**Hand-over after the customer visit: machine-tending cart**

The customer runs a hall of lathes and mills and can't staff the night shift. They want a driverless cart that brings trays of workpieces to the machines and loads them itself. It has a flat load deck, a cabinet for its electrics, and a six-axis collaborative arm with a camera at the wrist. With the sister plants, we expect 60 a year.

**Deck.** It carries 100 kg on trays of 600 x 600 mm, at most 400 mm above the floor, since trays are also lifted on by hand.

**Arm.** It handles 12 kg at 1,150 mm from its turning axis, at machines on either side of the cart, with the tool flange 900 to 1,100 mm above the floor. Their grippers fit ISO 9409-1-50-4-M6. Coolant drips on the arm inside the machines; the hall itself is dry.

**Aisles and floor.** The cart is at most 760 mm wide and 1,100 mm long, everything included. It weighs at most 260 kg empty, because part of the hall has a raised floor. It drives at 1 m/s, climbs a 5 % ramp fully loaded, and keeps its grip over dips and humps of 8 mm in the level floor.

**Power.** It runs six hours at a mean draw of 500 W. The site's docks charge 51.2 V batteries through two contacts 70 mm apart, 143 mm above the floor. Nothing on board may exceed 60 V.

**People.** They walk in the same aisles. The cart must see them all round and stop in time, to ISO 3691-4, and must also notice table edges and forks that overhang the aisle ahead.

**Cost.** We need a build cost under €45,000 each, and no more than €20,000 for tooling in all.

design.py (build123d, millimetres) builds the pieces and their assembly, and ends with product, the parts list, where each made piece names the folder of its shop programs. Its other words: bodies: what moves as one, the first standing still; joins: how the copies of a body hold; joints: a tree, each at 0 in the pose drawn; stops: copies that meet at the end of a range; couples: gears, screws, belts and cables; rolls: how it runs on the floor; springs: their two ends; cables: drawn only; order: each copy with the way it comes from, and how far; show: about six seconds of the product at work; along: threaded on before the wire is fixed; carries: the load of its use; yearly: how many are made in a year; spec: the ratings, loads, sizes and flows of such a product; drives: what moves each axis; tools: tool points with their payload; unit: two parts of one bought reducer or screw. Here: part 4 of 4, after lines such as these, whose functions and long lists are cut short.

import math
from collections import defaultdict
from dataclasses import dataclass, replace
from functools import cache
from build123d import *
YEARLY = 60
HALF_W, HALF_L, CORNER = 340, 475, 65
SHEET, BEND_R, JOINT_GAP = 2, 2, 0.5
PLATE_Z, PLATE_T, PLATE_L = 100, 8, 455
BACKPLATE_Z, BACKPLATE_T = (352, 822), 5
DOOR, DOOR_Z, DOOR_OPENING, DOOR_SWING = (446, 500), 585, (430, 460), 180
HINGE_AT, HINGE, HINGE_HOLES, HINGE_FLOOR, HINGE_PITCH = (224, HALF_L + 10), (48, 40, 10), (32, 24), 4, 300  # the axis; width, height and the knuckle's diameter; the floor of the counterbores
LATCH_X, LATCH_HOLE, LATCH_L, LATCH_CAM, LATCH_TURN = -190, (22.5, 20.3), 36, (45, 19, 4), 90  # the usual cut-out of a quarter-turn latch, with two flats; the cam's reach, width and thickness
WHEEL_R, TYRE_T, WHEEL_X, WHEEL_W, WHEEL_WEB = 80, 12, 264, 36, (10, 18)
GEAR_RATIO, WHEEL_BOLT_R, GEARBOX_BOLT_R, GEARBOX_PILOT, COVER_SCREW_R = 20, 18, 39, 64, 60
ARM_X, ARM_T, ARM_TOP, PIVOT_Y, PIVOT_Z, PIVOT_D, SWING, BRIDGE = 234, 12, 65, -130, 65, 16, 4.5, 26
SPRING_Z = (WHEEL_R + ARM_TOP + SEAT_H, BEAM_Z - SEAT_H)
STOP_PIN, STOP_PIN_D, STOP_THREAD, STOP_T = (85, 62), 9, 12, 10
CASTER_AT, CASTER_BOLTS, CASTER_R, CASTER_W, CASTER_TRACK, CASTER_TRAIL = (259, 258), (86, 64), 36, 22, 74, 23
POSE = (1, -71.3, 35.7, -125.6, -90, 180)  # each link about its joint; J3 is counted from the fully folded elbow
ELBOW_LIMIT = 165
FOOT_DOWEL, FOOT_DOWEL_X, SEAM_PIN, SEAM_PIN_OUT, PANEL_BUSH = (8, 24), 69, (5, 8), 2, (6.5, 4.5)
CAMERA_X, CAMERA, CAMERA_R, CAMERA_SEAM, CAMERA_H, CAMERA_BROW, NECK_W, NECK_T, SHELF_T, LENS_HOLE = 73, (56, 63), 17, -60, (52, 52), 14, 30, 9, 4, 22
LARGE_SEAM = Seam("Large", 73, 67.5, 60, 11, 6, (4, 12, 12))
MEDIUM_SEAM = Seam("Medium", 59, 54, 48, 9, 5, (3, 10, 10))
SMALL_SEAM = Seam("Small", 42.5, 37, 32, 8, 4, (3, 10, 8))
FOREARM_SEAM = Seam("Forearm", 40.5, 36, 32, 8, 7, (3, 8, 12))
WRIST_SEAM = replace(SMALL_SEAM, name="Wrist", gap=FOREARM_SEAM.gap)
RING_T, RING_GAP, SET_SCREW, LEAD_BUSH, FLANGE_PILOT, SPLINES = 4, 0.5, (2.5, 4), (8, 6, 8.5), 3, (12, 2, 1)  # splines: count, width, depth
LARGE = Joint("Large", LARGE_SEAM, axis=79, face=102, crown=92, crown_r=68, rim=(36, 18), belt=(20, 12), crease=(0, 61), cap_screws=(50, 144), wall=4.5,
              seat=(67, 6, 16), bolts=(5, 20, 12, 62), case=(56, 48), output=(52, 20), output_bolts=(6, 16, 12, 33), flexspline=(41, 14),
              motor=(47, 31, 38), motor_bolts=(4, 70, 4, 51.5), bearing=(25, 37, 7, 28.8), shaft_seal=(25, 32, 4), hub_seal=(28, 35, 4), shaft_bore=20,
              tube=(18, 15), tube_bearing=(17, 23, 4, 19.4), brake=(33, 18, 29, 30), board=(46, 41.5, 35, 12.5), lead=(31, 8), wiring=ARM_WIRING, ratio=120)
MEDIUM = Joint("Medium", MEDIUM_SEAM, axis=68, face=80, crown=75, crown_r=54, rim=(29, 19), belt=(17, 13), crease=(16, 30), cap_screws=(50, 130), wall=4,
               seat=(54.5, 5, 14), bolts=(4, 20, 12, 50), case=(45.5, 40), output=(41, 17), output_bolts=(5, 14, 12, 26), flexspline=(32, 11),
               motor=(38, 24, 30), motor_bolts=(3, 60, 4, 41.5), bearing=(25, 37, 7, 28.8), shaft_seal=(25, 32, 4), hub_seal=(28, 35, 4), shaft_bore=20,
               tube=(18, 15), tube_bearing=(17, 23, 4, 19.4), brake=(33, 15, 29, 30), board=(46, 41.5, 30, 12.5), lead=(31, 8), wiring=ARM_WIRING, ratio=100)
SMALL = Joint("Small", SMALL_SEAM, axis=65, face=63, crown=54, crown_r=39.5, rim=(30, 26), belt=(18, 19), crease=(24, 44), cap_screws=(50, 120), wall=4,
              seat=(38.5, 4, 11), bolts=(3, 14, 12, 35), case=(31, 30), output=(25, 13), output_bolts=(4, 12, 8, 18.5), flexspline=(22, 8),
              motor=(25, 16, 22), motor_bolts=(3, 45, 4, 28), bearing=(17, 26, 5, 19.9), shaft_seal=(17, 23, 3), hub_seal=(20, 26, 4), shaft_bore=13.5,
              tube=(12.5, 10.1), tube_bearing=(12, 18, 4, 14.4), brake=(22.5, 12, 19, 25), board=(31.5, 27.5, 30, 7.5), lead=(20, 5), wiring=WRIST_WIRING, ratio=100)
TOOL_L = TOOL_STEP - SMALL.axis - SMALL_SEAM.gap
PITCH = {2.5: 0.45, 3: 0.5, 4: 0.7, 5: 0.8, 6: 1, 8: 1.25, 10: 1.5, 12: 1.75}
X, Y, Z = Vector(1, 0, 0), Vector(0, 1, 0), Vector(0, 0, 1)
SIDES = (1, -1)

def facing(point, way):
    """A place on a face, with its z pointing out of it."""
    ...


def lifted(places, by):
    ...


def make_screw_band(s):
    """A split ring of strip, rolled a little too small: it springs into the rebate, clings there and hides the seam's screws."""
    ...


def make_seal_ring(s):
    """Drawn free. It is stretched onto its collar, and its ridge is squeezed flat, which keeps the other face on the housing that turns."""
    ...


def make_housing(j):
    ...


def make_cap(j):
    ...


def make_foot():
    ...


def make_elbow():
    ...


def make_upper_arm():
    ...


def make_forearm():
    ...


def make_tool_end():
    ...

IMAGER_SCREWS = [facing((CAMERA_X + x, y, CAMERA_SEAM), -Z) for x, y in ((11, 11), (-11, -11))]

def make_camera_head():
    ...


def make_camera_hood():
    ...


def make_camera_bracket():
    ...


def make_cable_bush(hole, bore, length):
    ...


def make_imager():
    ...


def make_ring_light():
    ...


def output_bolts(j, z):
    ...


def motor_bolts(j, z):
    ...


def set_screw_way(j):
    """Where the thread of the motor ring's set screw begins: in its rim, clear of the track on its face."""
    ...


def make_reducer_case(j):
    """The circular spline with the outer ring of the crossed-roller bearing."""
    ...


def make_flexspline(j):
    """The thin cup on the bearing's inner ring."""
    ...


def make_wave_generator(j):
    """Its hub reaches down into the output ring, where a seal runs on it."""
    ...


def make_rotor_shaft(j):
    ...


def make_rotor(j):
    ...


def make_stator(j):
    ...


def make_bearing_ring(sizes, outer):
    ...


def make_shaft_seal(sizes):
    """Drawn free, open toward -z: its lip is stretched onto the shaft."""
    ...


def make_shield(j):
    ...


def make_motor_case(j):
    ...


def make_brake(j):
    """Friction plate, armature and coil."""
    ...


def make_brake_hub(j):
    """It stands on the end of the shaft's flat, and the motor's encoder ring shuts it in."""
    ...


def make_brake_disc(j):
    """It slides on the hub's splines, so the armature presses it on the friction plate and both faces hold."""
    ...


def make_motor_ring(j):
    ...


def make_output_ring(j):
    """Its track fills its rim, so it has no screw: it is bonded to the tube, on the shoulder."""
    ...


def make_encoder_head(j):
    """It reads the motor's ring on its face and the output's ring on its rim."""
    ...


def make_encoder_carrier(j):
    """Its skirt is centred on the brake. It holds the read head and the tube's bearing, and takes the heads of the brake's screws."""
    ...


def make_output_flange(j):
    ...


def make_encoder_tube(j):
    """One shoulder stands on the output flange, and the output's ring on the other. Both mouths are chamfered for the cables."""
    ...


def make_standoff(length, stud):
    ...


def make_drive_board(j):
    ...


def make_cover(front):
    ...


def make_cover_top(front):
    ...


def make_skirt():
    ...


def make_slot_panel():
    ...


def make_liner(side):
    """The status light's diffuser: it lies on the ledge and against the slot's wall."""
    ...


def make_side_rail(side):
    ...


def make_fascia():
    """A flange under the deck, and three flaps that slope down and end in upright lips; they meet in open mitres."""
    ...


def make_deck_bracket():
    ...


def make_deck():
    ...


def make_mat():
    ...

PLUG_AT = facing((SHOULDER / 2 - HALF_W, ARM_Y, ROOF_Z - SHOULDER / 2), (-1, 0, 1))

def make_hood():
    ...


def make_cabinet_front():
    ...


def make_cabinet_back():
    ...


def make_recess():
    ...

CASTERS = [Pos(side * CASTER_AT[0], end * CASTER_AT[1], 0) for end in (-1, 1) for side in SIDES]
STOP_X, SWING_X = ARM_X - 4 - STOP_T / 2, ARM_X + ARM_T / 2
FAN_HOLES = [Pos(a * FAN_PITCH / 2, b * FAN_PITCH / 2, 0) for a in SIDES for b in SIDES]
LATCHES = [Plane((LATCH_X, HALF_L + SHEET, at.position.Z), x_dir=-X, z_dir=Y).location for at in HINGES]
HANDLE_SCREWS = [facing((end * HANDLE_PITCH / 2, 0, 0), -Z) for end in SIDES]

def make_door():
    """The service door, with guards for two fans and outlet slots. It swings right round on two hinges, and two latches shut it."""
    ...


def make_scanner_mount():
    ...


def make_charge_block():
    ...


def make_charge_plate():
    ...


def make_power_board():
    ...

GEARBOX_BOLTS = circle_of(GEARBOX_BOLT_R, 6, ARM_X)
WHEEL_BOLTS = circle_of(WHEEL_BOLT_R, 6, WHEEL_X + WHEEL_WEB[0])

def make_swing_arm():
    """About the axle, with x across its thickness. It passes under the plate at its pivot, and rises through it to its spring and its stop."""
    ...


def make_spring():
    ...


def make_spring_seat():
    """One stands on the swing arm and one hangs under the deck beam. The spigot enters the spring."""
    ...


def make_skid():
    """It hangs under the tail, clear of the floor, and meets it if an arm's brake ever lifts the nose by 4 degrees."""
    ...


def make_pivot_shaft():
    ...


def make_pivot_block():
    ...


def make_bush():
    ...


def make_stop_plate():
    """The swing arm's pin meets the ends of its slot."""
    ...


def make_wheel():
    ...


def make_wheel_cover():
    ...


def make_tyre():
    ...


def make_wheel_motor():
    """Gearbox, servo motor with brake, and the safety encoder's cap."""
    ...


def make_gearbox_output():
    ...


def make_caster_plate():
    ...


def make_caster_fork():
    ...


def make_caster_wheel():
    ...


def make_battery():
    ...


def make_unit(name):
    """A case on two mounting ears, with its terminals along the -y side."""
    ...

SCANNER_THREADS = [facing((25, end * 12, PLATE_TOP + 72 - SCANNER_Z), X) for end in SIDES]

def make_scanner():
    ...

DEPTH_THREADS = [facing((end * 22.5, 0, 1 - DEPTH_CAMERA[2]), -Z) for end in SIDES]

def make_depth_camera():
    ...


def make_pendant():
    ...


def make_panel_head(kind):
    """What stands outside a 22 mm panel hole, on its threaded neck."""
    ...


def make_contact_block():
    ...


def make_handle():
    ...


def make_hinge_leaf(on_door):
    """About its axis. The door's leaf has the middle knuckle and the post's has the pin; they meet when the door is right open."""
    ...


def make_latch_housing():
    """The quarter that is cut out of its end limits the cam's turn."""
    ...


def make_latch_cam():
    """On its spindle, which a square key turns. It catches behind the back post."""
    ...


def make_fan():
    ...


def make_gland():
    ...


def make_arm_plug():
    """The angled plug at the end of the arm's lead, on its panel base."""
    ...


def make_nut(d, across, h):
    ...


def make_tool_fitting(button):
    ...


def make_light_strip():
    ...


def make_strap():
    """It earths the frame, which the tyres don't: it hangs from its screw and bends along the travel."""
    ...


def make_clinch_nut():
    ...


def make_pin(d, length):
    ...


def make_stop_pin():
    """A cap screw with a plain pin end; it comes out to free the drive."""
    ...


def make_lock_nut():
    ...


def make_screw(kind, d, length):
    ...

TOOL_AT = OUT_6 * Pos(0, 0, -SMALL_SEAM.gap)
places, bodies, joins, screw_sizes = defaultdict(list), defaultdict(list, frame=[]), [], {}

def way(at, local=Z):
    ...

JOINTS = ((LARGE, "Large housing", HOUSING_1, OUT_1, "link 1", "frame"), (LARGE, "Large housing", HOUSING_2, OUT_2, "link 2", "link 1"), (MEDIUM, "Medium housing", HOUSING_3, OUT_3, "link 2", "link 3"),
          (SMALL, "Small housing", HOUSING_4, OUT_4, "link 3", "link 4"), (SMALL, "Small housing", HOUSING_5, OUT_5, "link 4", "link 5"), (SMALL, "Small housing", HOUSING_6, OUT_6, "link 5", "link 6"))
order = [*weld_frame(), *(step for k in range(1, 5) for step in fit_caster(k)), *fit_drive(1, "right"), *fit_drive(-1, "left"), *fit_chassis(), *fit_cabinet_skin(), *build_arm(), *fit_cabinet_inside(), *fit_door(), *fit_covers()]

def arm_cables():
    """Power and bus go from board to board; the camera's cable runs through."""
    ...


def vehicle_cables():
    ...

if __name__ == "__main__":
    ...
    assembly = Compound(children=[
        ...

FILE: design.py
        *[at * make_swing_arm() for at in places["Swing arm"]],  # Swing arm
        *[at * make_spring() for at in places["Wheel spring"]],  # Wheel spring
        *[at * make_spring_seat() for at in places["Spring seat"]],  # Spring seat
        *[at * make_skid() for at in places["Tail skid"]],  # Tail skid
        *[at * make_pivot_block() for at in places["Pivot block"]],  # Pivot block
        *[at * make_stop_plate() for at in places["Stop plate"]],  # Stop plate
        *[at * make_pivot_shaft() for at in places["Pivot shaft"]],  # Pivot shaft
        *[at * make_bush() for at in places["Pivot bush"]],  # Pivot bush
        *[at * make_wheel() for at in places["Wheel"]],  # Wheel
        *[at * make_wheel_cover() for at in places["Wheel cover"]],  # Wheel cover
        *[at * make_scanner_mount() for at in places["Scanner mount"]],  # Scanner mount
        *[at * make_charge_block() for at in places["Charging block"]],  # Charging block
        *[at * make_charge_plate() for at in places["Charging plate"]],  # Charging plate
        *[at * make_recess() for at in places["Camera recess"]],  # Camera recess
        *[at * make_cover(True) for at in places["Front cover"]],  # Front cover
        *[at * make_cover(False) for at in places["Rear cover"]],  # Rear cover
        *[at * make_cover_top(True) for at in places["Front cover top"]],  # Front cover top
        *[at * make_cover_top(False) for at in places["Rear cover top"]],  # Rear cover top
        *[at * make_skirt() for at in places["Skirt"]],  # Skirt
        *[at * make_slot_panel() for at in places["Slot panel"]],  # Slot panel
        *[at * make_side_rail(1) for at in places["Right rail"]],  # Right rail
        *[at * make_side_rail(-1) for at in places["Left rail"]],  # Left rail
        *[at * make_fascia() for at in places["Fascia"]],  # Fascia
        *[at * make_hood() for at in places["Cabinet hood"]],  # Cabinet hood
        *[at * make_cabinet_front() for at in places["Cabinet front"]],  # Cabinet front
        *[at * make_cabinet_back() for at in places["Cabinet back"]],  # Cabinet back
        *[at * make_door() for at in places["Door"]],  # Door
        *[at * make_liner(1) for at in places["Right liner"]],  # Right liner
        *[at * make_liner(-1) for at in places["Left liner"]],  # Left liner
        *[at * make_deck() for at in places["Deck"]],  # Deck
        *[at * make_deck_bracket() for at in places["Deck bracket"]],  # Deck bracket
        *[at * make_mat() for at in places["Mat"]],  # Mat
        *[at * make_power_board() for at in places["Power board"]],  # Power board
        *[at * make_drive_board(LARGE) for at in places["Arm drive board"]],  # Arm drive board
        *[at * make_drive_board(SMALL) for at in places["Wrist drive board"]],  # Wrist drive board
        *[at * make_foot() for at in places["Foot"]],  # Foot
        *[at * make_upper_arm() for at in places["Upper arm"]],  # Upper arm
        *[at * make_elbow() for at in places["Elbow"]],  # Elbow
        *[at * make_forearm() for at in places["Forearm"]],  # Forearm
        *[at * make_tool_end() for at in places["Tool end"]],  # Tool end
        *[at * make_camera_bracket() for at in places["Camera bracket"]],  # Camera bracket
        *[at * make_camera_head() for at in places["Camera head"]],  # Camera head
        *[at * make_camera_hood() for at in places["Camera hood"]],  # Camera hood
        *[at * make_housing(LARGE) for at in places["Large housing"]],  # Large housing
        *[at * make_cap(LARGE) for at in places["Large cap"]],  # Large cap
        *[at * make_output_flange(LARGE) for at in places["Large output flange"]],  # Large output flange
        *[at * make_shield(LARGE) for at in places["Large shield"]],  # Large shield
        *[at * make_motor_case(LARGE) for at in places["Large motor case"]],  # Large motor case
        *[at * make_rotor_shaft(LARGE) for at in places["Large rotor shaft"]],  # Large rotor shaft
        *[at * make_encoder_tube(LARGE) for at in places["Large encoder tube"]],  # Large encoder tube
        *[at * make_encoder_carrier(LARGE) for at in places["Large encoder carrier"]],  # Large encoder carrier
        *[at * make_screw_band(LARGE_SEAM) for at in places["Large screw band"]],  # Large screw band
        *[at * make_screw_band(LARGE_SEAM) for at in places["Large tube band"]],  # Large tube band
        *[at * make_reducer_case(LARGE) for at in places["Large reducer case"]],  # Large reducer case
        *[at * make_flexspline(LARGE) for at in places["Large flexspline"]],  # Large flexspline
        *[at * make_wave_generator(LARGE) for at in places["Large wave generator"]],  # Large wave generator
        *[at * make_stator(LARGE) for at in places["Large stator"]],  # Large stator
        *[at * make_rotor(LARGE) for at in places["Large rotor"]],  # Large rotor
        *[at * make_brake(LARGE) for at in places["Large brake"]],  # Large brake
        *[at * make_brake_disc(LARGE) for at in places["Large brake disc"]],  # Large brake disc
        *[at * make_brake_hub(LARGE) for at in places["Large brake hub"]],  # Large brake hub
        *[at * make_encoder_head(LARGE) for at in places["Large encoder head"]],  # Large encoder head
        *[at * make_motor_ring(LARGE) for at in places["Large motor ring"]],  # Large motor ring
        *[at * make_output_ring(LARGE) for at in places["Large output ring"]],  # Large output ring
        *[at * make_housing(MEDIUM) for at in places["Medium housing"]],  # Medium housing
        *[at * make_cap(MEDIUM) for at in places["Medium cap"]],  # Medium cap
        *[at * make_output_flange(MEDIUM) for at in places["Medium output flange"]],  # Medium output flange
        *[at * make_shield(MEDIUM) for at in places["Medium shield"]],  # Medium shield
        *[at * make_motor_case(MEDIUM) for at in places["Medium motor case"]],  # Medium motor case
        *[at * make_rotor_shaft(MEDIUM) for at in places["Medium rotor shaft"]],  # Medium rotor shaft
        *[at * make_encoder_tube(MEDIUM) for at in places["Medium encoder tube"]],  # Medium encoder tube
        *[at * make_encoder_carrier(MEDIUM) for at in places["Medium encoder carrier"]],  # Medium encoder carrier
        *[at * make_screw_band(MEDIUM_SEAM) for at in places["Medium screw band"]],  # Medium screw band
        *[at * make_screw_band(MEDIUM_SEAM) for at in places["Medium tube band"]],  # Medium tube band
        *[at * make_reducer_case(MEDIUM) for at in places["Medium reducer case"]],  # Medium reducer case
        *[at * make_flexspline(MEDIUM) for at in places["Medium flexspline"]],  # Medium flexspline
        *[at * make_wave_generator(MEDIUM) for at in places["Medium wave generator"]],  # Medium wave generator
        *[at * make_stator(MEDIUM) for at in places["Medium stator"]],  # Medium stator
        *[at * make_rotor(MEDIUM) for at in places["Medium rotor"]],  # Medium rotor
        *[at * make_brake(MEDIUM) for at in places["Medium brake"]],  # Medium brake
        *[at * make_brake_disc(MEDIUM) for at in places["Medium brake disc"]],  # Medium brake disc
        *[at * make_brake_hub(MEDIUM) for at in places["Medium brake hub"]],  # Medium brake hub
        *[at * make_encoder_head(MEDIUM) for at in places["Medium encoder head"]],  # Medium encoder head
        *[at * make_motor_ring(MEDIUM) for at in places["Medium motor ring"]],  # Medium motor ring
        *[at * make_output_ring(MEDIUM) for at in places["Medium output ring"]],  # Medium output ring
        *[at * make_housing(SMALL) for at in places["Small housing"]],  # Small housing
        *[at * make_cap(SMALL) for at in places["Small cap"]],  # Small cap
        *[at * make_output_flange(SMALL) for at in places["Small output flange"]],  # Small output flange
        *[at * make_shield(SMALL) for at in places["Small shield"]],  # Small shield
        *[at * make_motor_case(SMALL) for at in places["Small motor case"]],  # Small motor case
        *[at * make_rotor_shaft(SMALL) for at in places["Small rotor shaft"]],  # Small rotor shaft
        *[at * make_encoder_tube(SMALL) for at in places["Small encoder tube"]],  # Small encoder tube
        *[at * make_encoder_carrier(SMALL) for at in places["Small encoder carrier"]],  # Small encoder carrier
        *[at * make_screw_band(SMALL_SEAM) for at in places["Small screw band"]],  # Small screw band
        *[at * make_screw_band(SMALL_SEAM) for at in places["Small tube band"]],  # Small tube band
        *[at * make_reducer_case(SMALL) for at in places["Small reducer case"]],  # Small reducer case
        *[at * make_flexspline(SMALL) for at in places["Small flexspline"]],  # Small flexspline
        *[at * make_wave_generator(SMALL) for at in places["Small wave generator"]],  # Small wave generator
        *[at * make_stator(SMALL) for at in places["Small stator"]],  # Small stator
        *[at * make_rotor(SMALL) for at in places["Small rotor"]],  # Small rotor
        *[at * make_brake(SMALL) for at in places["Small brake"]],  # Small brake
        *[at * make_brake_disc(SMALL) for at in places["Small brake disc"]],  # Small brake disc
        *[at * make_brake_hub(SMALL) for at in places["Small brake hub"]],  # Small brake hub
        *[at * make_encoder_head(SMALL) for at in places["Small encoder head"]],  # Small encoder head
        *[at * make_motor_ring(SMALL) for at in places["Small motor ring"]],  # Small motor ring
        *[at * make_output_ring(SMALL) for at in places["Small output ring"]],  # Small output ring
        *[at * make_screw_band(FOREARM_SEAM) for at in places["Forearm tube band"]],  # Forearm tube band
        *[at * make_seal_ring(LARGE_SEAM) for at in places["Large seal ring"]],  # Large seal ring
        *[at * make_seal_ring(MEDIUM_SEAM) for at in places["Medium seal ring"]],  # Medium seal ring
        *[at * make_seal_ring(SMALL_SEAM) for at in places["Small seal ring"]],  # Small seal ring
        *[at * make_seal_ring(FOREARM_SEAM) for at in places["Forearm seal ring"]],  # Forearm seal ring
        *[at * make_seal_ring(WRIST_SEAM) for at in places["Wrist seal ring"]],  # Wrist seal ring
        *[at * make_bearing_ring(LARGE.bearing, False) for at in places["Bearing 6805 inner"]],  # Bearing 6805 inner
        *[at * make_bearing_ring(LARGE.bearing, True) for at in places["Bearing 6805 outer"]],  # Bearing 6805 outer
        *[at * make_bearing_ring(SMALL.bearing, False) for at in places["Bearing 6803 inner"]],  # Bearing 6803 inner
        *[at * make_bearing_ring(SMALL.bearing, True) for at in places["Bearing 6803 outer"]],  # Bearing 6803 outer
        *[at * make_bearing_ring(LARGE.tube_bearing, False) for at in places["Bearing 6703 inner"]],  # Bearing 6703 inner
        *[at * make_bearing_ring(LARGE.tube_bearing, True) for at in places["Bearing 6703 outer"]],  # Bearing 6703 outer
        *[at * make_bearing_ring(SMALL.tube_bearing, False) for at in places["Bearing 6701 inner"]],  # Bearing 6701 inner
        *[at * make_bearing_ring(SMALL.tube_bearing, True) for at in places["Bearing 6701 outer"]],  # Bearing 6701 outer
        *[at * make_shaft_seal(LARGE.shaft_seal) for at in places["Shaft seal 25"]],  # Shaft seal 25
        *[at * make_shaft_seal(LARGE.hub_seal) for at in places["Shaft seal 28"]],  # Shaft seal 28
        *[at * make_shaft_seal(SMALL.shaft_seal) for at in places["Shaft seal 17"]],  # Shaft seal 17
        *[at * make_shaft_seal(SMALL.hub_seal) for at in places["Shaft seal 20"]],  # Shaft seal 20
        *[at * make_standoff(10, BACKPLATE_T) for at in places["Standoff 10"]],  # Standoff 10
        *[at * make_standoff(30, 6) for at in places["Standoff 30"]],  # Standoff 30
        *[at * make_standoff(35, 6) for at in places["Standoff 35"]],  # Standoff 35
        *[at * make_tyre() for at in places["Tyre"]],  # Tyre
        *[at * make_wheel_motor() for at in places["Wheel motor"]],  # Wheel motor
        *[at * make_gearbox_output() for at in places["Gearbox output"]],  # Gearbox output
        *[at * make_caster_plate() for at in places["Caster plate"]],  # Caster plate
        *[at * make_caster_fork() for at in places["Caster fork"]],  # Caster fork
        *[at * make_caster_wheel() for at in places["Caster wheel"]],  # Caster wheel
        *[at * make_battery() for at in places["Battery"]],  # Battery
        *[at * make_unit("Wheel driver") for at in places["Wheel driver"]],  # Wheel driver
        *[at * make_unit("Converter") for at in places["Converter"]],  # Converter
        *[at * make_unit("Shunt regulator") for at in places["Shunt regulator"]],  # Shunt regulator
        *[at * make_unit("Inertial sensor") for at in places["Inertial sensor"]],  # Inertial sensor
        *[at * make_unit("Contactor") for at in places["Contactor"]],  # Contactor
        *[at * make_unit("Charge fuse") for at in places["Charge fuse"]],  # Charge fuse
        *[at * make_unit("Charge relay") for at in places["Charge relay"]],  # Charge relay
        *[at * make_unit("Precharge relay") for at in places["Precharge relay"]],  # Precharge relay
        *[at * make_unit("Computer") for at in places["Computer"]],  # Computer
        *[at * make_unit("Router") for at in places["Router"]],  # Router
        *[at * make_unit("Safety controller") for at in places["Safety controller"]],  # Safety controller
        *[at * make_unit("Input-output module") for at in places["Input-output module"]],  # Input-output module
        *[at * make_unit("Arm controller") for at in places["Arm controller"]],  # Arm controller
        *[at * make_scanner() for at in places["Scanner"]],  # Scanner
        *[at * make_depth_camera() for at in places["Depth camera"]],  # Depth camera
        *[at * make_pendant() for at in places["Pendant"]],  # Pendant
        *[at * make_panel_head("Stop button") for at in places["Stop button"]],  # Stop button
        *[at * make_contact_block() for at in places["Stop button body"]],  # Stop button body
        *[at * make_panel_head("Reset button") for at in places["Reset button"]],  # Reset button
        *[at * make_contact_block() for at in places["Reset button body"]],  # Reset button body
        *[at * make_panel_head("Arm release") for at in places["Arm release"]],  # Arm release
        *[at * make_contact_block() for at in places["Arm release body"]],  # Arm release body
        *[at * make_panel_head("Wheel release") for at in places["Wheel release"]],  # Wheel release
        *[at * make_contact_block() for at in places["Wheel release body"]],  # Wheel release body
        *[at * make_panel_head("Antenna") for at in places["Antenna"]],  # Antenna
        *[at * make_contact_block() for at in places["Antenna body"]],  # Antenna body
        *[at * make_panel_head("Sounder") for at in places["Sounder"]],  # Sounder
        *[at * make_contact_block() for at in places["Sounder body"]],  # Sounder body
        *[at * make_panel_head("Main switch") for at in places["Main switch"]],  # Main switch
        *[at * make_contact_block() for at in places["Main switch body"]],  # Main switch body
        *[at * make_panel_head("Charging socket") for at in places["Charging socket"]],  # Charging socket
        *[at * make_contact_block() for at in places["Charging socket body"]],  # Charging socket body
        *[at * make_fan() for at in places["Fan"]],  # Fan
        *[at * make_handle() for at in places["Door handle"]],  # Door handle
        *[at * make_hinge_leaf(True) for at in places["Door leaf"]],  # Door leaf
        *[at * make_hinge_leaf(False) for at in places["Post leaf"]],  # Post leaf
        *[at * make_latch_housing() for at in places["Latch housing"]],  # Latch housing
        *[at * make_nut(22, 27, 5) for at in places["Latch nut"]],  # Latch nut
        *[at * make_latch_cam() for at in places["Latch cam"]],  # Latch cam
        *[at * make_gland() for at in places["Gland"]],  # Gland
        *[at * make_arm_plug() for at in places["Arm plug"]],  # Arm plug
        *[at * make_nut(20, 24, 5) for at in places["Plug nut"]],  # Plug nut
        *[at * make_tool_fitting(True) for at in places["Teach button"]],  # Teach button
        *[at * make_tool_fitting(False) for at in places["Tool port"]],  # Tool port
        *[at * make_imager() for at in places["Imager"]],  # Imager
        *[at * make_ring_light() for at in places["Ring light"]],  # Ring light
        *[at * make_cable_bush(9, 6, NECK_T) for at in places["Cable bush"]],  # Cable bush
        *[at * make_cable_bush(*PANEL_BUSH, SHEET) for at in places["Panel bush"]],  # Panel bush
        *[at * make_cable_bush(*LEAD_BUSH) for at in places["Lead bush"]],  # Lead bush
        *[at * make_light_strip() for at in places["Light strip"]],  # Light strip
        *[at * make_strap() for at in places["Antistatic strap"]],  # Antistatic strap
        *[at * make_clinch_nut() for at in places["Clinch nut"]],  # Clinch nut
        *[at * make_pin(*FOOT_DOWEL) for at in places["Dowel"]],  # Dowel
        *[at * make_pin(*SEAM_PIN) for at in places["Seam pin"]],  # Seam pin
        *[at * make_screw("DIN7984", 10, 20) for at in places["Foot bolt"]],  # Foot bolt
        *[at * make_lock_nut() for at in places["Lock nut M8"]],  # Lock nut M8
        *[at * make_stop_pin() for at in places["Stop pin"]],  # Stop pin
        *[at * make_screw("ISO7380", 3, 6) for at in places["Button screw M3x6"]],  # Button screw M3x6
        *[at * make_screw("ISO7380", 3, 8) for at in places["Button screw M3x8"]],  # Button screw M3x8
        *[at * make_screw("ISO7380", 4, 10) for at in places["Button screw M4x10"]],  # Button screw M4x10
        *[at * make_screw("ISO7380", 4, 8) for at in places["Button screw M4x8"]],  # Button screw M4x8
        *[at * make_screw("ISO7380", 6, 10) for at in places["Button screw M6x10"]],  # Button screw M6x10
        *[at * make_screw("ISO4762", 3, 10) for at in places["Cap screw M3x10"]],  # Cap screw M3x10
        *[at * make_screw("ISO4762", 3, 14) for at in places["Cap screw M3x14"]],  # Cap screw M3x14
        *[at * make_screw("ISO4762", 3, 25) for at in places["Cap screw M3x25"]],  # Cap screw M3x25
        *[at * make_screw("ISO4762", 3, 30) for at in places["Cap screw M3x30"]],  # Cap screw M3x30
        *[at * make_screw("ISO4762", 3, 45) for at in places["Cap screw M3x45"]],  # Cap screw M3x45
        *[at * make_screw("ISO4762", 3, 60) for at in places["Cap screw M3x60"]],  # Cap screw M3x60
        *[at * make_screw("ISO4762", 4, 10) for at in places["Cap screw M4x10"]],  # Cap screw M4x10
        *[at * make_screw("ISO4762", 4, 12) for at in places["Cap screw M4x12"]],  # Cap screw M4x12
        *[at * make_screw("ISO4762", 4, 16) for at in places["Cap screw M4x16"]],  # Cap screw M4x16
        *[at * make_screw("ISO4762", 4, 20) for at in places["Cap screw M4x20"]],  # Cap screw M4x20
        *[at * make_screw("ISO4762", 4, 30) for at in places["Cap screw M4x30"]],  # Cap screw M4x30
        *[at * make_screw("ISO4762", 4, 70) for at in places["Cap screw M4x70"]],  # Cap screw M4x70
        *[at * make_screw("ISO4762", 4, 8) for at in places["Cap screw M4x8"]],  # Cap screw M4x8
        *[at * make_screw("ISO4762", 5, 14) for at in places["Cap screw M5x14"]],  # Cap screw M5x14
        *[at * make_screw("ISO4762", 5, 20) for at in places["Cap screw M5x20"]],  # Cap screw M5x20
        *[at * make_screw("ISO4762", 6, 14) for at in places["Cap screw M6x14"]],  # Cap screw M6x14
        *[at * make_screw("ISO4762", 6, 16) for at in places["Cap screw M6x16"]],  # Cap screw M6x16
        *[at * make_screw("ISO4762", 6, 20) for at in places["Cap screw M6x20"]],  # Cap screw M6x20
        *[at * make_screw("ISO4762", 8, 25) for at in places["Cap screw M8x25"]],  # Cap screw M8x25
        *[at * make_screw("ISO4762", 8, 60) for at in places["Cap screw M8x60"]],  # Cap screw M8x60
        *[at * make_screw("ISO10642", 3, 10) for at in places["Countersunk screw M3x10"]],  # Countersunk screw M3x10
        *[at * make_screw("ISO10642", 3, 8) for at in places["Countersunk screw M3x8"]],  # Countersunk screw M3x8
        *[at * make_screw("ISO10642", 4, 10) for at in places["Countersunk screw M4x10"]],  # Countersunk screw M4x10
        *[at * make_screw("ISO10642", 4, 12) for at in places["Countersunk screw M4x12"]],  # Countersunk screw M4x12
        *[at * make_screw("ISO10642", 4, 16) for at in places["Countersunk screw M4x16"]],  # Countersunk screw M4x16
        *[at * make_screw("ISO4026", *SET_SCREW) for at in places["Set screw"]],  # Set screw
        *[at * make_screw("TAPPING", 2.9, 19) for at in places["Tapping screw 2.9x19"]],  # Tapping screw 2.9x19
        *[at * make_screw("TAPPING", 4.2, 16) for at in places["Tapping screw 4.2x16"]],  # Tapping screw 4.2x16
    ])

# The castings are treated to T6 before they are machined; their programs leave that step out
S235, DC01, ALUMINIUM, SKIN, CASTING, STRIP = "mild steel S235", "steel DC01", "aluminium 6061-T6", "aluminium 5052-H32", "aluminium A356", "stainless spring steel 301"
BLACK, GREY, FRAME, BLUE, BROWN, ZINC = "#242424 paint", "#85858a paint", "#3c4042 paint", "#2c2c96 plastic", "#643c04 paint", "zinc steel"
ARM_GREY, PURPLE, SILVER, BRIGHT = "#626262 paint", "#46326e paint", "#d5dde0 paint", "aluminium"
WHEEL_DRIVE = "servo motor 48 V 400 W with brake, encoder, safety encoder and planetary gearbox 20:1"
DOOR_HINGE, LATCH = "screw-on hinge 48 x 40 for a 2 mm overlay door, 180 degrees", "quarter-turn latch M22 x 1.5 for an 8 mm square key, grip 44, with friction spring"
CASTER = "twin-wheel swivel caster 72 mm, 250 kg"
CONTROLS = {"Stop button": ("emergency stop button 22 mm, two break contacts", "#d81818 plastic", 35), "Reset button": ("push button 22 mm, one make contact", "blue plastic", 20),
            "Main switch": ("battery isolator 22 mm, 80 V 100 A", "red plastic", 60), "Charging socket": ("shrouded charging socket 22 mm, 60 V 30 A, with pilot contact", "black plastic", 40),
            "Arm release": ("guarded push button 22 mm, two make contacts", "white plastic", 20), "Wheel release": ("key switch 22 mm, two make contacts", "nickel", 40),
            "Antenna": ("puck antenna 2.4 and 5 GHz with 22 mm neck", "black plastic", 45), "Sounder": ("panel sounder 22 mm, 24 V 0.5 W, 85 dB", "black plastic", 15)}
# By joint size: reducer size and the tilting moment of its bearing, motor watts, brake N m; grams of the reducer's three parts, stator, rotor, brake, its disc and hub; rated and peak N m, degrees a second.
# Through its reducer each brake holds at least 1.6 times the moment of the loaded, outstretched arm. The rated torques are within the gears' limits for average torque (281, 140 and 51 N m).
RATINGS = {"Large": ((32, 580), 780, 4, (1450, 950, 330), (780, 260), (300, 20, 30), (280, 400, 120)), "Medium": ((25, 258), 530, 2, (760, 480, 150), (420, 130), (240, 20, 25), (135, 200, 180)),
           "Small": ((17, 64), 150, 0.6, (270, 170, 50), (130, 40), (85, 6, 12), (36, 55, 180))}


def made(folder, material, finish, **more):
    return {"folder": folder, "material": material, "finish": finish, **more}


def bought(name, finish, grams, material=None, **more):
    return {"bought": name, "finish": finish, "grams": grams, **({"material": material} if material else {}), **more}


def threads(holes, d, depth, pitch=None, male=False):
    return [{"male": male, "d": d, "pitch": pitch or PITCH[d], "from": tuple(at.position), "to": tuple((at * Pos(0, 0, -depth)).position)} for at in holes]


def joint_units(j):
    (size, tilt), watts, holding, gear, motor, brake, _ = RATINGS[j.name]
    reducer, power_off = f"high-torque strain wave reducer size {size}, {j.ratio}:1, with crossed-roller bearing for {tilt} N m", f"spring-applied brake 24 V 6 W {holding} N m, with splined hub"
    frameless = f"frameless servo motor {2 * j.motor[0]} mm, 48 V {watts} W"
    return {f"{j.name} {part}": entry for part, entry in {
        "reducer case": bought(reducer, "steel", gear[0], threads=threads(motor_bolts(j, j.case[1]), j.motor_bolts[0], 11)),
        "flexspline": bought(reducer, "steel", gear[1], threads=threads(output_bolts(j, 0), j.output_bolts[0], 11)), "wave generator": bought(reducer, "steel", gear[2]),
        "stator": bought(frameless, "copper", motor[0]), "rotor": bought(frameless, "nickel", motor[1]),
        "brake": bought(power_off, "blackened steel", brake[0]), "brake disc": bought(power_off, "steel", brake[1]), "brake hub": bought(power_off, "steel", brake[2]),
        "encoder head": bought("dual absolute encoder read head, 20 bit, 3.3 V", "black plastic", j.brake[0] // 3),
        "motor ring": bought(f"magnetic encoder ring with axial track, bore {2 * j.hub_r:g}", "blackened steel", j.brake[0] // 2, threads=threads([set_screw_way(j)], SET_SCREW[0], j.rings_r[0] - j.hub_r)),
        "output ring": bought(f"magnetic encoder ring with radial track, for bonding, bore {j.tube_bearing[0]}", "blackened steel", 5)}.items()}


def hinge(name, parent, child, at, axis, **more):
    return {"name": name, "type": "hinge", "on": parent, "moves": child, "at": tuple(at), "axis": tuple(axis), **more}

def arm_axes():
    for n, (j, _, at, _, housed, _) in enumerate(JOINTS, 1):
        limits = [end - POSE[n - 1] for end in ((180 - ELBOW_LIMIT, 180 + ELBOW_LIMIT) if n == 3 else (-360, 360))]
        yield hinge(f"J{n}", f"link {n - 1}" if n > 1 else "frame", f"link {n}", at.position, way(at), range=limits)
        yield hinge(f"J{n} rotor", housed, f"rotor {n}", at.position, way(at))


def running_axes():
    for side, name in zip(SIDES, ("right", "left")):
        yield hinge(f"{name} suspension", "frame", f"{name} swing arm", (side * SWING_X, PIVOT_Y, PIVOT_Z), X, range=[-SWING, SWING])
        yield hinge(f"{name} wheel", f"{name} swing arm", f"{name} wheel", (side * (WHEEL_X + WHEEL_W / 2), 0, WHEEL_R), X)
    for k, at in enumerate(CASTERS, 1):
        yield hinge(f"caster {k}", "frame", f"caster {k}", at.position + Z * (PLATE_Z - 12), Z)
        for n, end in enumerate(SIDES, 1):
            yield hinge(f"caster {k} wheel {n}", f"caster {k}", f"caster {k} wheel {n}", at.position + Vector(CASTER_TRAIL, end * CASTER_TRACK / 2, CASTER_R), Y)


def door_axes():
    latches = {f"latch {k}": at for k, at in enumerate(LATCHES, 1)}
    yield hinge("door", "frame", "door", (*HINGE_AT, DOOR_Z), -Z, range=[0, DOOR_SWING], after=dict.fromkeys(latches, LATCH_TURN), holds_by=["Latch cam-1", "Back post-2"])
    for k, (name, at) in enumerate(latches.items(), 1):
        yield hinge(name, "door", name, at.position, Y, range=[0, LATCH_TURN], holds_by=[f"Latch cam-{k}", f"Latch housing-{k}"])


def part_of_joint(n, part):
    size = JOINTS[n - 1][0].name
    return f"{size} {part}-{sum(j.name == size for j, *_ in JOINTS[:n])}"


product = {
    "name": "Mobile manipulator with a six-axis collaborative arm",
    "yearly": YEARLY,
    "pieces": {
        "Main plate": made("main_plate", S235, FRAME),
        "Front post": made("front_post", S235, FRAME),
        "Pivot post": made("pivot_post", S235, FRAME),
        "Tall post": made("tall_post", S235, FRAME),
        "Back post": made("back_post", S235, FRAME),
        "Deck beam": made("deck_beam", S235, FRAME),
        "Cross beam": made("cross_beam", S235, FRAME),
        "Front wall": made("front_wall", S235, FRAME),
        "Bumper beam": made("bumper_beam", S235, FRAME),
        "Cabinet beam": made("cabinet_beam", S235, FRAME),
        "Skirt tab": made("skirt_tab", S235, FRAME),
        "Corner post": made("corner_post", S235, FRAME),
        "Arm plate": made("arm_plate", S235, FRAME),
        "Cabinet floor": made("cabinet_floor", S235, FRAME),
        "Rail stub": made("rail_stub", S235, FRAME),
        "Backplate": made("backplate", ALUMINIUM, "aluminium"),
        "Battery tray": made("battery_tray", S235, ZINC),
        "Swing arm": made("swing_arm", S235, ZINC),
        "Wheel spring": made("wheel_spring", "spring steel", ZINC),
        "Spring seat": made("spring_seat", ALUMINIUM, "aluminium"),
        "Tail skid": made("tail_skid", "acetal (POM)", "black plastic"),
        "Pivot block": made("pivot_block", S235, ZINC),
        "Stop plate": made("stop_plate", S235, ZINC),
        "Pivot shaft": made("pivot_shaft", "steel C45", "blackened steel"),
        "Pivot bush": made("pivot_bush", "phosphor bronze", "bronze"),
        "Wheel": made("wheel", ALUMINIUM, BROWN),
        "Wheel cover": made("wheel_cover", DC01, BROWN),
        "Scanner mount": made("scanner_mount", ALUMINIUM, "aluminium"),
        "Charging block": made("charging_block", "acetal (POM)", "black plastic"),
        "Charging plate": made("charging_plate", "copper", "copper"),
        "Camera recess": made("camera_recess", "PA12", BLACK),
        "Front cover": made("front_cover", DC01, BLACK),
        "Rear cover": made("rear_cover", SKIN, BLACK),
        "Front cover top": made("front_cover_top", DC01, BLACK),
        "Rear cover top": made("rear_cover_top", SKIN, BLACK),
        "Skirt": made("skirt", DC01, GREY),
        "Slot panel": made("slot_panel", DC01, FRAME),
        "Right rail": made("right_rail", DC01, GREY),
        "Left rail": made("left_rail", DC01, GREY),
        "Fascia": made("fascia", DC01, "white paint"),
        "Cabinet hood": made("cabinet_hood", SKIN, BLACK),
        "Cabinet front": made("cabinet_front", SKIN, BLACK),
        "Cabinet back": made("cabinet_back", SKIN, BLACK),
        "Door": made("door", SKIN, BLACK),
        "Right liner": made("right_liner", "acrylic", BLUE),
        "Left liner": made("left_liner", "acrylic", BLUE),
        "Deck": made("deck", ALUMINIUM, "#4a4a4c paint"),
        "Deck bracket": made("deck_bracket", DC01, ZINC),
        "Mat": made("mat", "rubber NBR", "#161616 rubber"),
        "Power board": made("power_board", "FR4", "green plastic"),
        "Arm drive board": made("arm_drive_board", "FR4", "green plastic"),
        "Wrist drive board": made("wrist_drive_board", "FR4", "green plastic"),
        "Foot": made("foot", ALUMINIUM, BRIGHT),
        "Upper arm": made("upper_arm", CASTING, ARM_GREY),
        "Elbow": made("elbow", CASTING, ARM_GREY),
        "Forearm": made("forearm", ALUMINIUM, ARM_GREY),
        "Tool end": made("tool_end", ALUMINIUM, BRIGHT),
        "Camera bracket": made("camera_bracket", ALUMINIUM, BRIGHT),
        "Camera head": made("camera_head", "PA12", SILVER),
        "Camera hood": made("camera_hood", "PA12", SILVER),
        "Large housing": made("large_housing", CASTING, ARM_GREY),
        "Large cap": made("large_cap", "PA12", PURPLE),
        "Large output flange": made("large_output_flange", ALUMINIUM, "aluminium"),
        "Large shield": made("large_shield", ALUMINIUM, "aluminium"),
        "Large motor case": made("large_motor_case", ALUMINIUM, "aluminium"),
        "Large rotor shaft": made("large_rotor_shaft", "steel C45", "blackened steel"),
        "Large encoder tube": made("large_encoder_tube", ALUMINIUM, "aluminium"),
        "Large encoder carrier": made("large_encoder_carrier", ALUMINIUM, "aluminium"),
        "Large screw band": made("large_screw_band", STRIP, SILVER, flexible=True),
        "Large tube band": made("large_screw_band", STRIP, ARM_GREY, flexible=True),
        "Medium housing": made("medium_housing", CASTING, ARM_GREY),
        "Medium cap": made("medium_cap", "PA12", PURPLE),
        "Medium output flange": made("medium_output_flange", ALUMINIUM, "aluminium"),
        "Medium shield": made("medium_shield", ALUMINIUM, "aluminium"),
        "Medium motor case": made("medium_motor_case", ALUMINIUM, "aluminium"),
        "Medium rotor shaft": made("medium_rotor_shaft", "steel C45", "blackened steel"),
        "Medium encoder tube": made("medium_encoder_tube", ALUMINIUM, "aluminium"),
        "Medium encoder carrier": made("medium_encoder_carrier", ALUMINIUM, "aluminium"),
        "Medium screw band": made("medium_screw_band", STRIP, SILVER, flexible=True),
        "Medium tube band": made("medium_screw_band", STRIP, ARM_GREY, flexible=True),
        "Small housing": made("small_housing", CASTING, ARM_GREY),
        "Small cap": made("small_cap", "PA12", PURPLE),
        "Small output flange": made("small_output_flange", ALUMINIUM, "aluminium"),
        "Small shield": made("small_shield", ALUMINIUM, "aluminium"),
        "Small motor case": made("small_motor_case", ALUMINIUM, "aluminium"),
        "Small rotor shaft": made("small_rotor_shaft", "steel C45", "blackened steel"),
        "Small encoder tube": made("small_encoder_tube", ALUMINIUM, "aluminium"),
        "Small encoder carrier": made("small_encoder_carrier", ALUMINIUM, "aluminium"),
        "Small screw band": made("small_screw_band", STRIP, SILVER, flexible=True),
        "Small tube band": made("small_screw_band", STRIP, ARM_GREY, flexible=True),
        "Forearm tube band": made("forearm_tube_band", STRIP, ARM_GREY, flexible=True),
        "Bearing 6805 inner": {"bought": "BEARING 6805"},
        "Bearing 6805 outer": {"bought": "BEARING 6805"},
        "Bearing 6803 inner": {"bought": "BEARING 6803"},
        "Bearing 6803 outer": {"bought": "BEARING 6803"},
        **{f"Bearing {number} {ring}": bought(f"thin-section ball bearing {number}, {sizes[0]} x {sizes[1]} x {sizes[2]}", "steel", grams)
           for number, sizes, grams in ((6703, LARGE.tube_bearing, 2), (6701, SMALL.tube_bearing, 1.5)) for ring in ("inner", "outer")},
        **{f"Shaft seal {bore}": bought(f"radial shaft seal {bore} x {outside} x {width}", "black rubber", bore / 20, "rubber NBR") for j in (LARGE, SMALL) for bore, outside, width in (j.shaft_seal, j.hub_seal)},
        "Tyre": bought("polyurethane tyre band 160 x 36", "#5a3606 rubber", 240, "TPU"),
        "Wheel motor": bought(WHEEL_DRIVE, "dark grey paint", 3100, threads=threads(GEARBOX_BOLTS, 5, 8)),
        "Gearbox output": bought(WHEEL_DRIVE, "steel", 550, threads=threads(WHEEL_BOLTS, 6, 11)),
        "Caster plate": bought(CASTER, ZINC, 480),
        "Caster fork": bought(CASTER, ZINC, 650),
        "Caster wheel": bought(CASTER, "#f0d000 plastic", 150),
        "Battery": bought("LiFePO4 battery pack 51.2 V 75 Ah, with protection board on CAN, 80 A fuse, thermistor, separate charge port and two webbing handles", "#2c4a78 paint", 37500),
        "Wheel driver": bought("servo driver 48 V 15 A, 30 A peak, CANopen, with 24 V logic supply, brake output, two-channel safe stop 1 and safe torque off", "black paint", 420),
        "Converter": bought("DC converter 48 V to 24 V 300 W", "aluminium", 650),
        "Shunt regulator": bought("shunt regulator 58 V with braking resistor 100 W", "aluminium", 600),
        "Inertial sensor": bought("inertial measuring unit 5 V USB", "orange paint", 40),
        "Contactor": bought("DC contactor 80 V 100 A, coil 24 V 4 W, with mirror contact", "grey plastic", 380),
        "Charge fuse": bought("covered fuse block with a bolt-down fuse 80 V 30 A and a minus stud", "black plastic", 70),
        "Charge relay": bought("DC relay 80 V 50 A, coil 24 V 3 W", "grey plastic", 250),
        "Precharge relay": bought("precharge relay 80 V with resistor 22 ohm 50 W, coil 24 V 1 W", "aluminium", 140),
        "Computer": bought("fanless industrial computer 24 V 60 W with two CAN and three Ethernet ports", "dark grey paint", 1900),
        "Router": bought("wireless router 24 V 6 W with four Ethernet ports", "black paint", 420),
        "Safety controller": bought("safety controller 24 V 8 W, two channels, with speed monitor for two encoders, delayed outputs of 2 A and Ethernet", "yellow plastic", 450),
        "Input-output module": bought("input and output module 24 V on Ethernet, 8 channels of 2 A and an input for 0 to 60 V", "light grey plastic", 160),
        "Arm controller": bought("robot arm controller 48 V DC 1500 W, with 24 V logic supply, safe stop, and safety-rated limits of space and speed", "light grey paint", 3200),
        "Scanner": bought("safety laser scanner 270 degrees 24 V 4 W, with two stop outputs, switched fields of up to 3 m and scan data on Ethernet", "#303030 plastic", 160, threads=threads(SCANNER_THREADS, 4, 10)),
        "Depth camera": bought("stereo depth camera 90 x 25 x 25, USB 5 V 2 W", "#b8b8b8 paint", 72, threads=threads(DEPTH_THREADS, 3, 4)),
        "Pendant": bought("panel-mounted keypad for the arm, 24 V 1 W", BLACK, 220, threads=threads([facing((0, end * 45, 0), -Z) for end in SIDES], 4, 8)),
        "Fan": bought("filter fan 120 x 25, 24 V 3 W", "black plastic", 170, threads=threads(FAN_HOLES, 4, 10)),
        "Door handle": bought("ledge handle 120 x 22, two M4 96 apart", "black plastic", 45, threads=threads(HANDLE_SCREWS, 4, 8)),
        "Door leaf": bought(DOOR_HINGE, BLACK, 25),
        "Post leaf": bought(DOOR_HINGE, BLACK, 35),
        "Latch housing": bought(LATCH, BLACK, 45, threads=threads([Location()], 22, LATCH_L, 1.5, True)),
        "Latch nut": bought(LATCH, ZINC, 8, threads=threads([Pos(0, 0, 5)], 22, 5, 1.5)),
        "Latch cam": bought(LATCH, ZINC, 70),
        "Gland": bought("cable gland M20 x 1.5", "black plastic", 18, threads=threads([Location()], 20, 9, 1.5, True)),
        "Arm plug": bought("angled hybrid plug M20 with panel base, 60 V 30 A", "black plastic", 140, threads=threads([PLUG_AT], 20, 10, 1.5, True)),
        "Plug nut": bought("lock nut M20 x 1.5", "nickel", 8, threads=threads([Pos(0, 0, 5)], 20, 5, 1.5)),
        "Teach button": bought("push button M12 x 1, 24 V", SILVER, 8, threads=threads([Location()], 12, 10, 1, True)),
        "Tool port": bought("panel socket M8 4-pole with M12 x 1 neck, 24 V 1.5 A", "nickel", 9, threads=threads([Location()], 12, 10, 1, True)),
        "Imager": bought("5 megapixel camera 29 x 29 x 16 with lens, side-entry plugs, lighting output and switch input, 24 V 3 W", "black paint", 80, threads=threads(lifted(IMAGER_SCREWS, -SHELF_T), 3, 6)),
        "Ring light": bought("LED ring light with front glass, plugged to the camera, 24 V 2 W", "clear", 12),
        "Cable bush": bought("slit cable bush 9 x 6 x 10", "black plastic", 0.5, "PA6"),
        "Panel bush": bought("cable bush 6.5 x 4.5 x 3", "black plastic", 0.1, "PA6"),
        "Lead bush": bought("slit cable bush 8 x 6 x 9.5", "black plastic", 0.2, "PA6"),
        "Light strip": bought("LED strip 24 V 5 W, 520 long", "white plastic", 20),
        "Antistatic strap": bought("conductive earthing strap", "black rubber", 9, "rubber"),
        "Clinch nut": {"bought": "CLINCH M4"},
        "Dowel": {"bought": "ISO2338 8x24"},
        "Seam pin": {"bought": "ISO2338 5x8"},
        "Foot bolt": bought("low-head cap screw DIN 7984 M10 x 20", "blackened steel", 18, "steel C45", threads=threads([Location()], 10, 20, male=True)),
        "Set screw": {"bought": "ISO4026 M2.5x4"},
        "Lock nut M8": {"bought": "ISO7040 M8"},
        "Stop pin": bought("socket screw M12 x 26 with pin end 9 x 14", "blackened steel", 38, "steel C45", threads=threads([Location()], STOP_THREAD, ARM_T, male=True)),
        **joint_units(LARGE), **joint_units(MEDIUM), **joint_units(SMALL),
        **{f"{s.name} seal ring": bought(f"face seal ring for a {2 * s.r - 4:g} collar, {s.gap} wide", "black rubber", round(s.r * s.gap / 55, 1), "rubber NBR") for s in (LARGE_SEAM, MEDIUM_SEAM, SMALL_SEAM, FOREARM_SEAM, WRIST_SEAM)},
        **{f"Standoff {h}": bought(f"hexagon spacer M3 x {h}, male and female", "brass", round(h / 6, 1), threads=threads([Location()], 3, stud, male=True) + threads([Pos(0, 0, h)], 3, 6.5))
           for h, stud in ((10, BACKPLATE_T), (30, 6), (35, 6))},
        **{name: bought(unit, finish, grams, threads=threads([Location()], 22, 12, 1.5, True)) for name, (unit, finish, grams) in CONTROLS.items()},
        **{f"{name} body": bought(unit, "black plastic", 45, threads=threads([Location()], 22, 12, 1.5)) for name, (unit, *_) in CONTROLS.items()},
        **{name: {"bought": size} for name, size in screw_sizes.items()},
    },
    "bodies": dict(bodies),
    "joins": joins,
    "joints": [*arm_axes(), *running_axes(), *door_axes()],
    "stops": [*({"joint": f"{name} suspension", "at": end * SWING, "between": [f"Stop pin-{k}", f"Stop plate-{k}"]} for k, name in ((1, "right"), (2, "left")) for end in SIDES),
              {"joint": "door", "at": 0, "between": ["Door-1", "Cabinet back-1"]}, {"joint": "door", "at": DOOR_SWING, "between": ["Door leaf-1", "Post leaf-1"]},
              *({"joint": f"latch {k}", "at": turn, "between": [f"Latch cam-{k}", f"Latch housing-{k}"]} for k in (1, 2) for turn in (0, LATCH_TURN))],
    # On a level floor the swing arms stand at 0: the floor holds each wheel up against its spring.
    "springs": [{"copy": f"Wheel spring-{k}", "from": ["frame", (side * SWING_X, 0, SPRING_Z[1])], "to": [f"{name} swing arm", (side * SWING_X, 0, SPRING_Z[0])]} for k, side, name in ((1, 1, "right"), (2, -1, "left"))],
    "couples": [{"follows": f"J{n} rotor", "drive": f"J{n}", "ratio": j.ratio if n < 3 else -j.ratio, "between": [part_of_joint(n, "wave generator"), part_of_joint(n, "flexspline")], "unit": True} for n, (j, *_) in enumerate(JOINTS, 1)],
    "drives": [*({"joint": f"J{n}", "by": [part_of_joint(n, "stator"), part_of_joint(n, "rotor")], **dict(zip(("rated", "peak", "speed"), RATINGS[j.name][-1])), "brake": True} for n, (j, *_) in enumerate(JOINTS, 1)),
               *({"joint": f"{name} wheel", "by": [f"Wheel motor-{k}", f"Gearbox output-{k}"], "rated": 23, "peak": 50, "speed": 3000 * 6 / GEAR_RATIO, "brake": True} for k, name in ((1, "right"), (2, "left")))],
    # The controller keeps the arm off itself and the vehicle, and limits its acceleration to what the braked wheels hold. The arm works only with both wheels braked.
    # Its safety limits keep tool and elbow within 500 behind J1 and under 1 m/s. A brake that closes at once then slews the vehicle by about 3 degrees at most, and the tail skids keep it upright even at full reach and speed.
    "tools": [{"on": "Tool end-1", "at": tuple((TOOL_AT * Pos(0, 0, -TOOL_L)).position), "payload_kg": 12}],
    "rolls": {"along": [0, -1, 0], "wheels": [["right wheel", "Tyre-1"], ["left wheel", "Tyre-2"]]},
    "carries": [{"on": ["Mat-1"], "newtons": 1000}],
    # Rail            Source                                            Feeds
    # 51.2 V, 80 A    battery with its 80 A fuse, main switch, 16 mm2   power board, by M5 terminals of 85 A: the converter (10 A fuse) and the contactors
    # 51.2 V, 80 A    two contactors in series, 16 mm2                  power board: wheel drivers (15 A each, 2.5 mm2), arm controller (30 A, 4 mm2), shunt regulator (10 A). The precharge relay bridges the second contactor for 0.3 s before it closes.
    # 24 V, 12 A      converter, on in every stop                       power board: computer, router and safety controller (7.5 A); the logic of wheel drivers and arm controller (3 A); input-output module and fans (3 A);
    #                                                                   the arm's bus and camera (3 A, 0.34 mm2), through the arm controller. The wrist boards limit the tool's share to 1.6 A.
    # 24 V, 2 x 2 A   safety controller                                 the six brakes of the arm; the two of the wheels. Each has a switch of its own on its driver, in series.
    # 56.8 V, 20 A    charging socket, or docking plates and relay      the charge fuse (30 A, 4 mm2) and the battery's own charge port. They lie before the main switch: switched off, the robot charges and stays dead.
    #                                                                   Charger and dock end at 3.55 V a cell, below the shunt regulator's 58 V, so it stays shut on the dock.
    # Wheel motors: each driver feeds its motor and brake by the orange cable and reads its encoder by the green one; CAN comes from the computer; safe stop, safe torque off and the brake's 24 V from the safety controller (grey).
    #   A second green cable takes each motor's safety encoder straight to the safety controller.
    # Arm: the controller shares its 1500 W among the axes and feeds the lead to the foot. The red and black cores (48 V) are 4 mm2 as far as J3, 2.5 mm2 in the forearm, and 1.5 mm2 behind J4's 15 A fuse.
    #   Each lead is finished and tested on the bench. The end that passes a joint's tube has ring lugs (8 wide for the 15 bore, 6.6 for the 10.1), threaded one at a time; the end that passes a branch has an XT60 or XT30 plug.
    #   The bus's crimp contacts click into their housing after threading. The camera's cable is threaded first, by its 8 mm plug.
    #   The bus's plugs are JST EH, but JST PH where it leaves a wrist board behind the tool's limiter, so the two leads there can't be swapped.
    #   The 48 V and the green bus (CAN, 24 V, the brakes' 24 V; all return by the black core) end on each drive board, which feeds the motor (three yellow cores, 1.5 or 0.5 mm2) and the brake (black) and reads both encoder rings (white).
    #   The bus goes on to the tool port; the blue cable runs through to the wrist camera, its ring light and the teach button. All are fine-stranded, PTFE-covered and loose in the tubes, so each twists by itself from plug to plug.
    #   Each board stores its joint's zero, which is taught at calibration, and its count of turns.
    # Stop circuit: both stop buttons, the reset button, the charging socket's pilot and both scanners (yellow, with their 24 V) go to the safety controller in two channels. The computer has no part in any stop.
    #   A scanner, a stop button or a plugged charger opens the safe-stop inputs of both wheel drivers and of the arm controller, and each ramps down by itself, the wheels at 0.4 m/s2.
    #   The safety controller watches both safety encoders and holds the vehicle to 1 m/s. At standstill, after 3 s at the latest, and at once if a wheel leaves its ramp, it takes away the wheels' torque and their brakes' 24 V.
    #   It switches the scanners' fields by the measured speed, up to 2 m at 1 m/s. After a stop button it also drops the arm brakes' 24 V and both contactors' coils (grey, with the mirror contacts).
    # Without drive power: while the arm release is held, the joint chosen on the keypad has its brake opened. The wheel release opens both wheel brakes; with a flat battery, once a charger at the socket has woken it.
    # Docking: the rear scanner finds the dock. The input-output module senses the charger's volts on the plates and only then closes the charge relay, so the bare plates are dead elsewhere. Nothing on board is over 60 V.
    # Data: Ethernet (blue) joins the computer to the arm controller, the safety controller and the router, and the router to both scanners and the input-output module. CAN (green) joins it to the wheel drivers and the battery.
    #   Depth cameras and inertial sensor: USB from the computer. The router's antenna is among the controls. Light strips and sounder: the input-output module. Pendant: the arm controller.
    "cables": arm_cables() + vehicle_cables(),
    "order": order,
    "show": [
        {"move": {f"caster {k}": 90 for k in range(1, 5)}, "seconds": 0.4},
        {"move": {"roll": 400, **{f"caster {k} wheel {n}": -round(math.degrees(400 / CASTER_R)) for k in range(1, 5) for n in (1, 2)}}, "seconds": 1.0},
        {"move": {"J1": 80, "J2": 20, "J3": 65, "J4": -85, "J5": 25, "J6": 90}, "seconds": 2.0},
        {"move": {"J1": 80, "J2": 5, "J3": 80, "J4": -85, "J5": 0, "J6": 180}, "seconds": 0.5},
        {"move": {"J1": 15, "J2": -15, "J3": 35, "J4": -20, "J5": -20, "J6": -180}, "seconds": 2.0},
        {"move": {"J1": 0, "J2": 0, "J3": 0, "J4": 0, "J5": 0, "J6": 0}, "seconds": 1.0},
    ],
    "spec": {"size": [2 * HALF_W, 2 * HALF_L, None], "grams": 200000, "volts": 51.2, "watts": 500, "run_hours": 6, "mates": [["Tool end-1", "PCD 50"]], "loads": [{"on": "Tool end-1", "newtons": 120, "way": [0, 0, -1]}]},
}
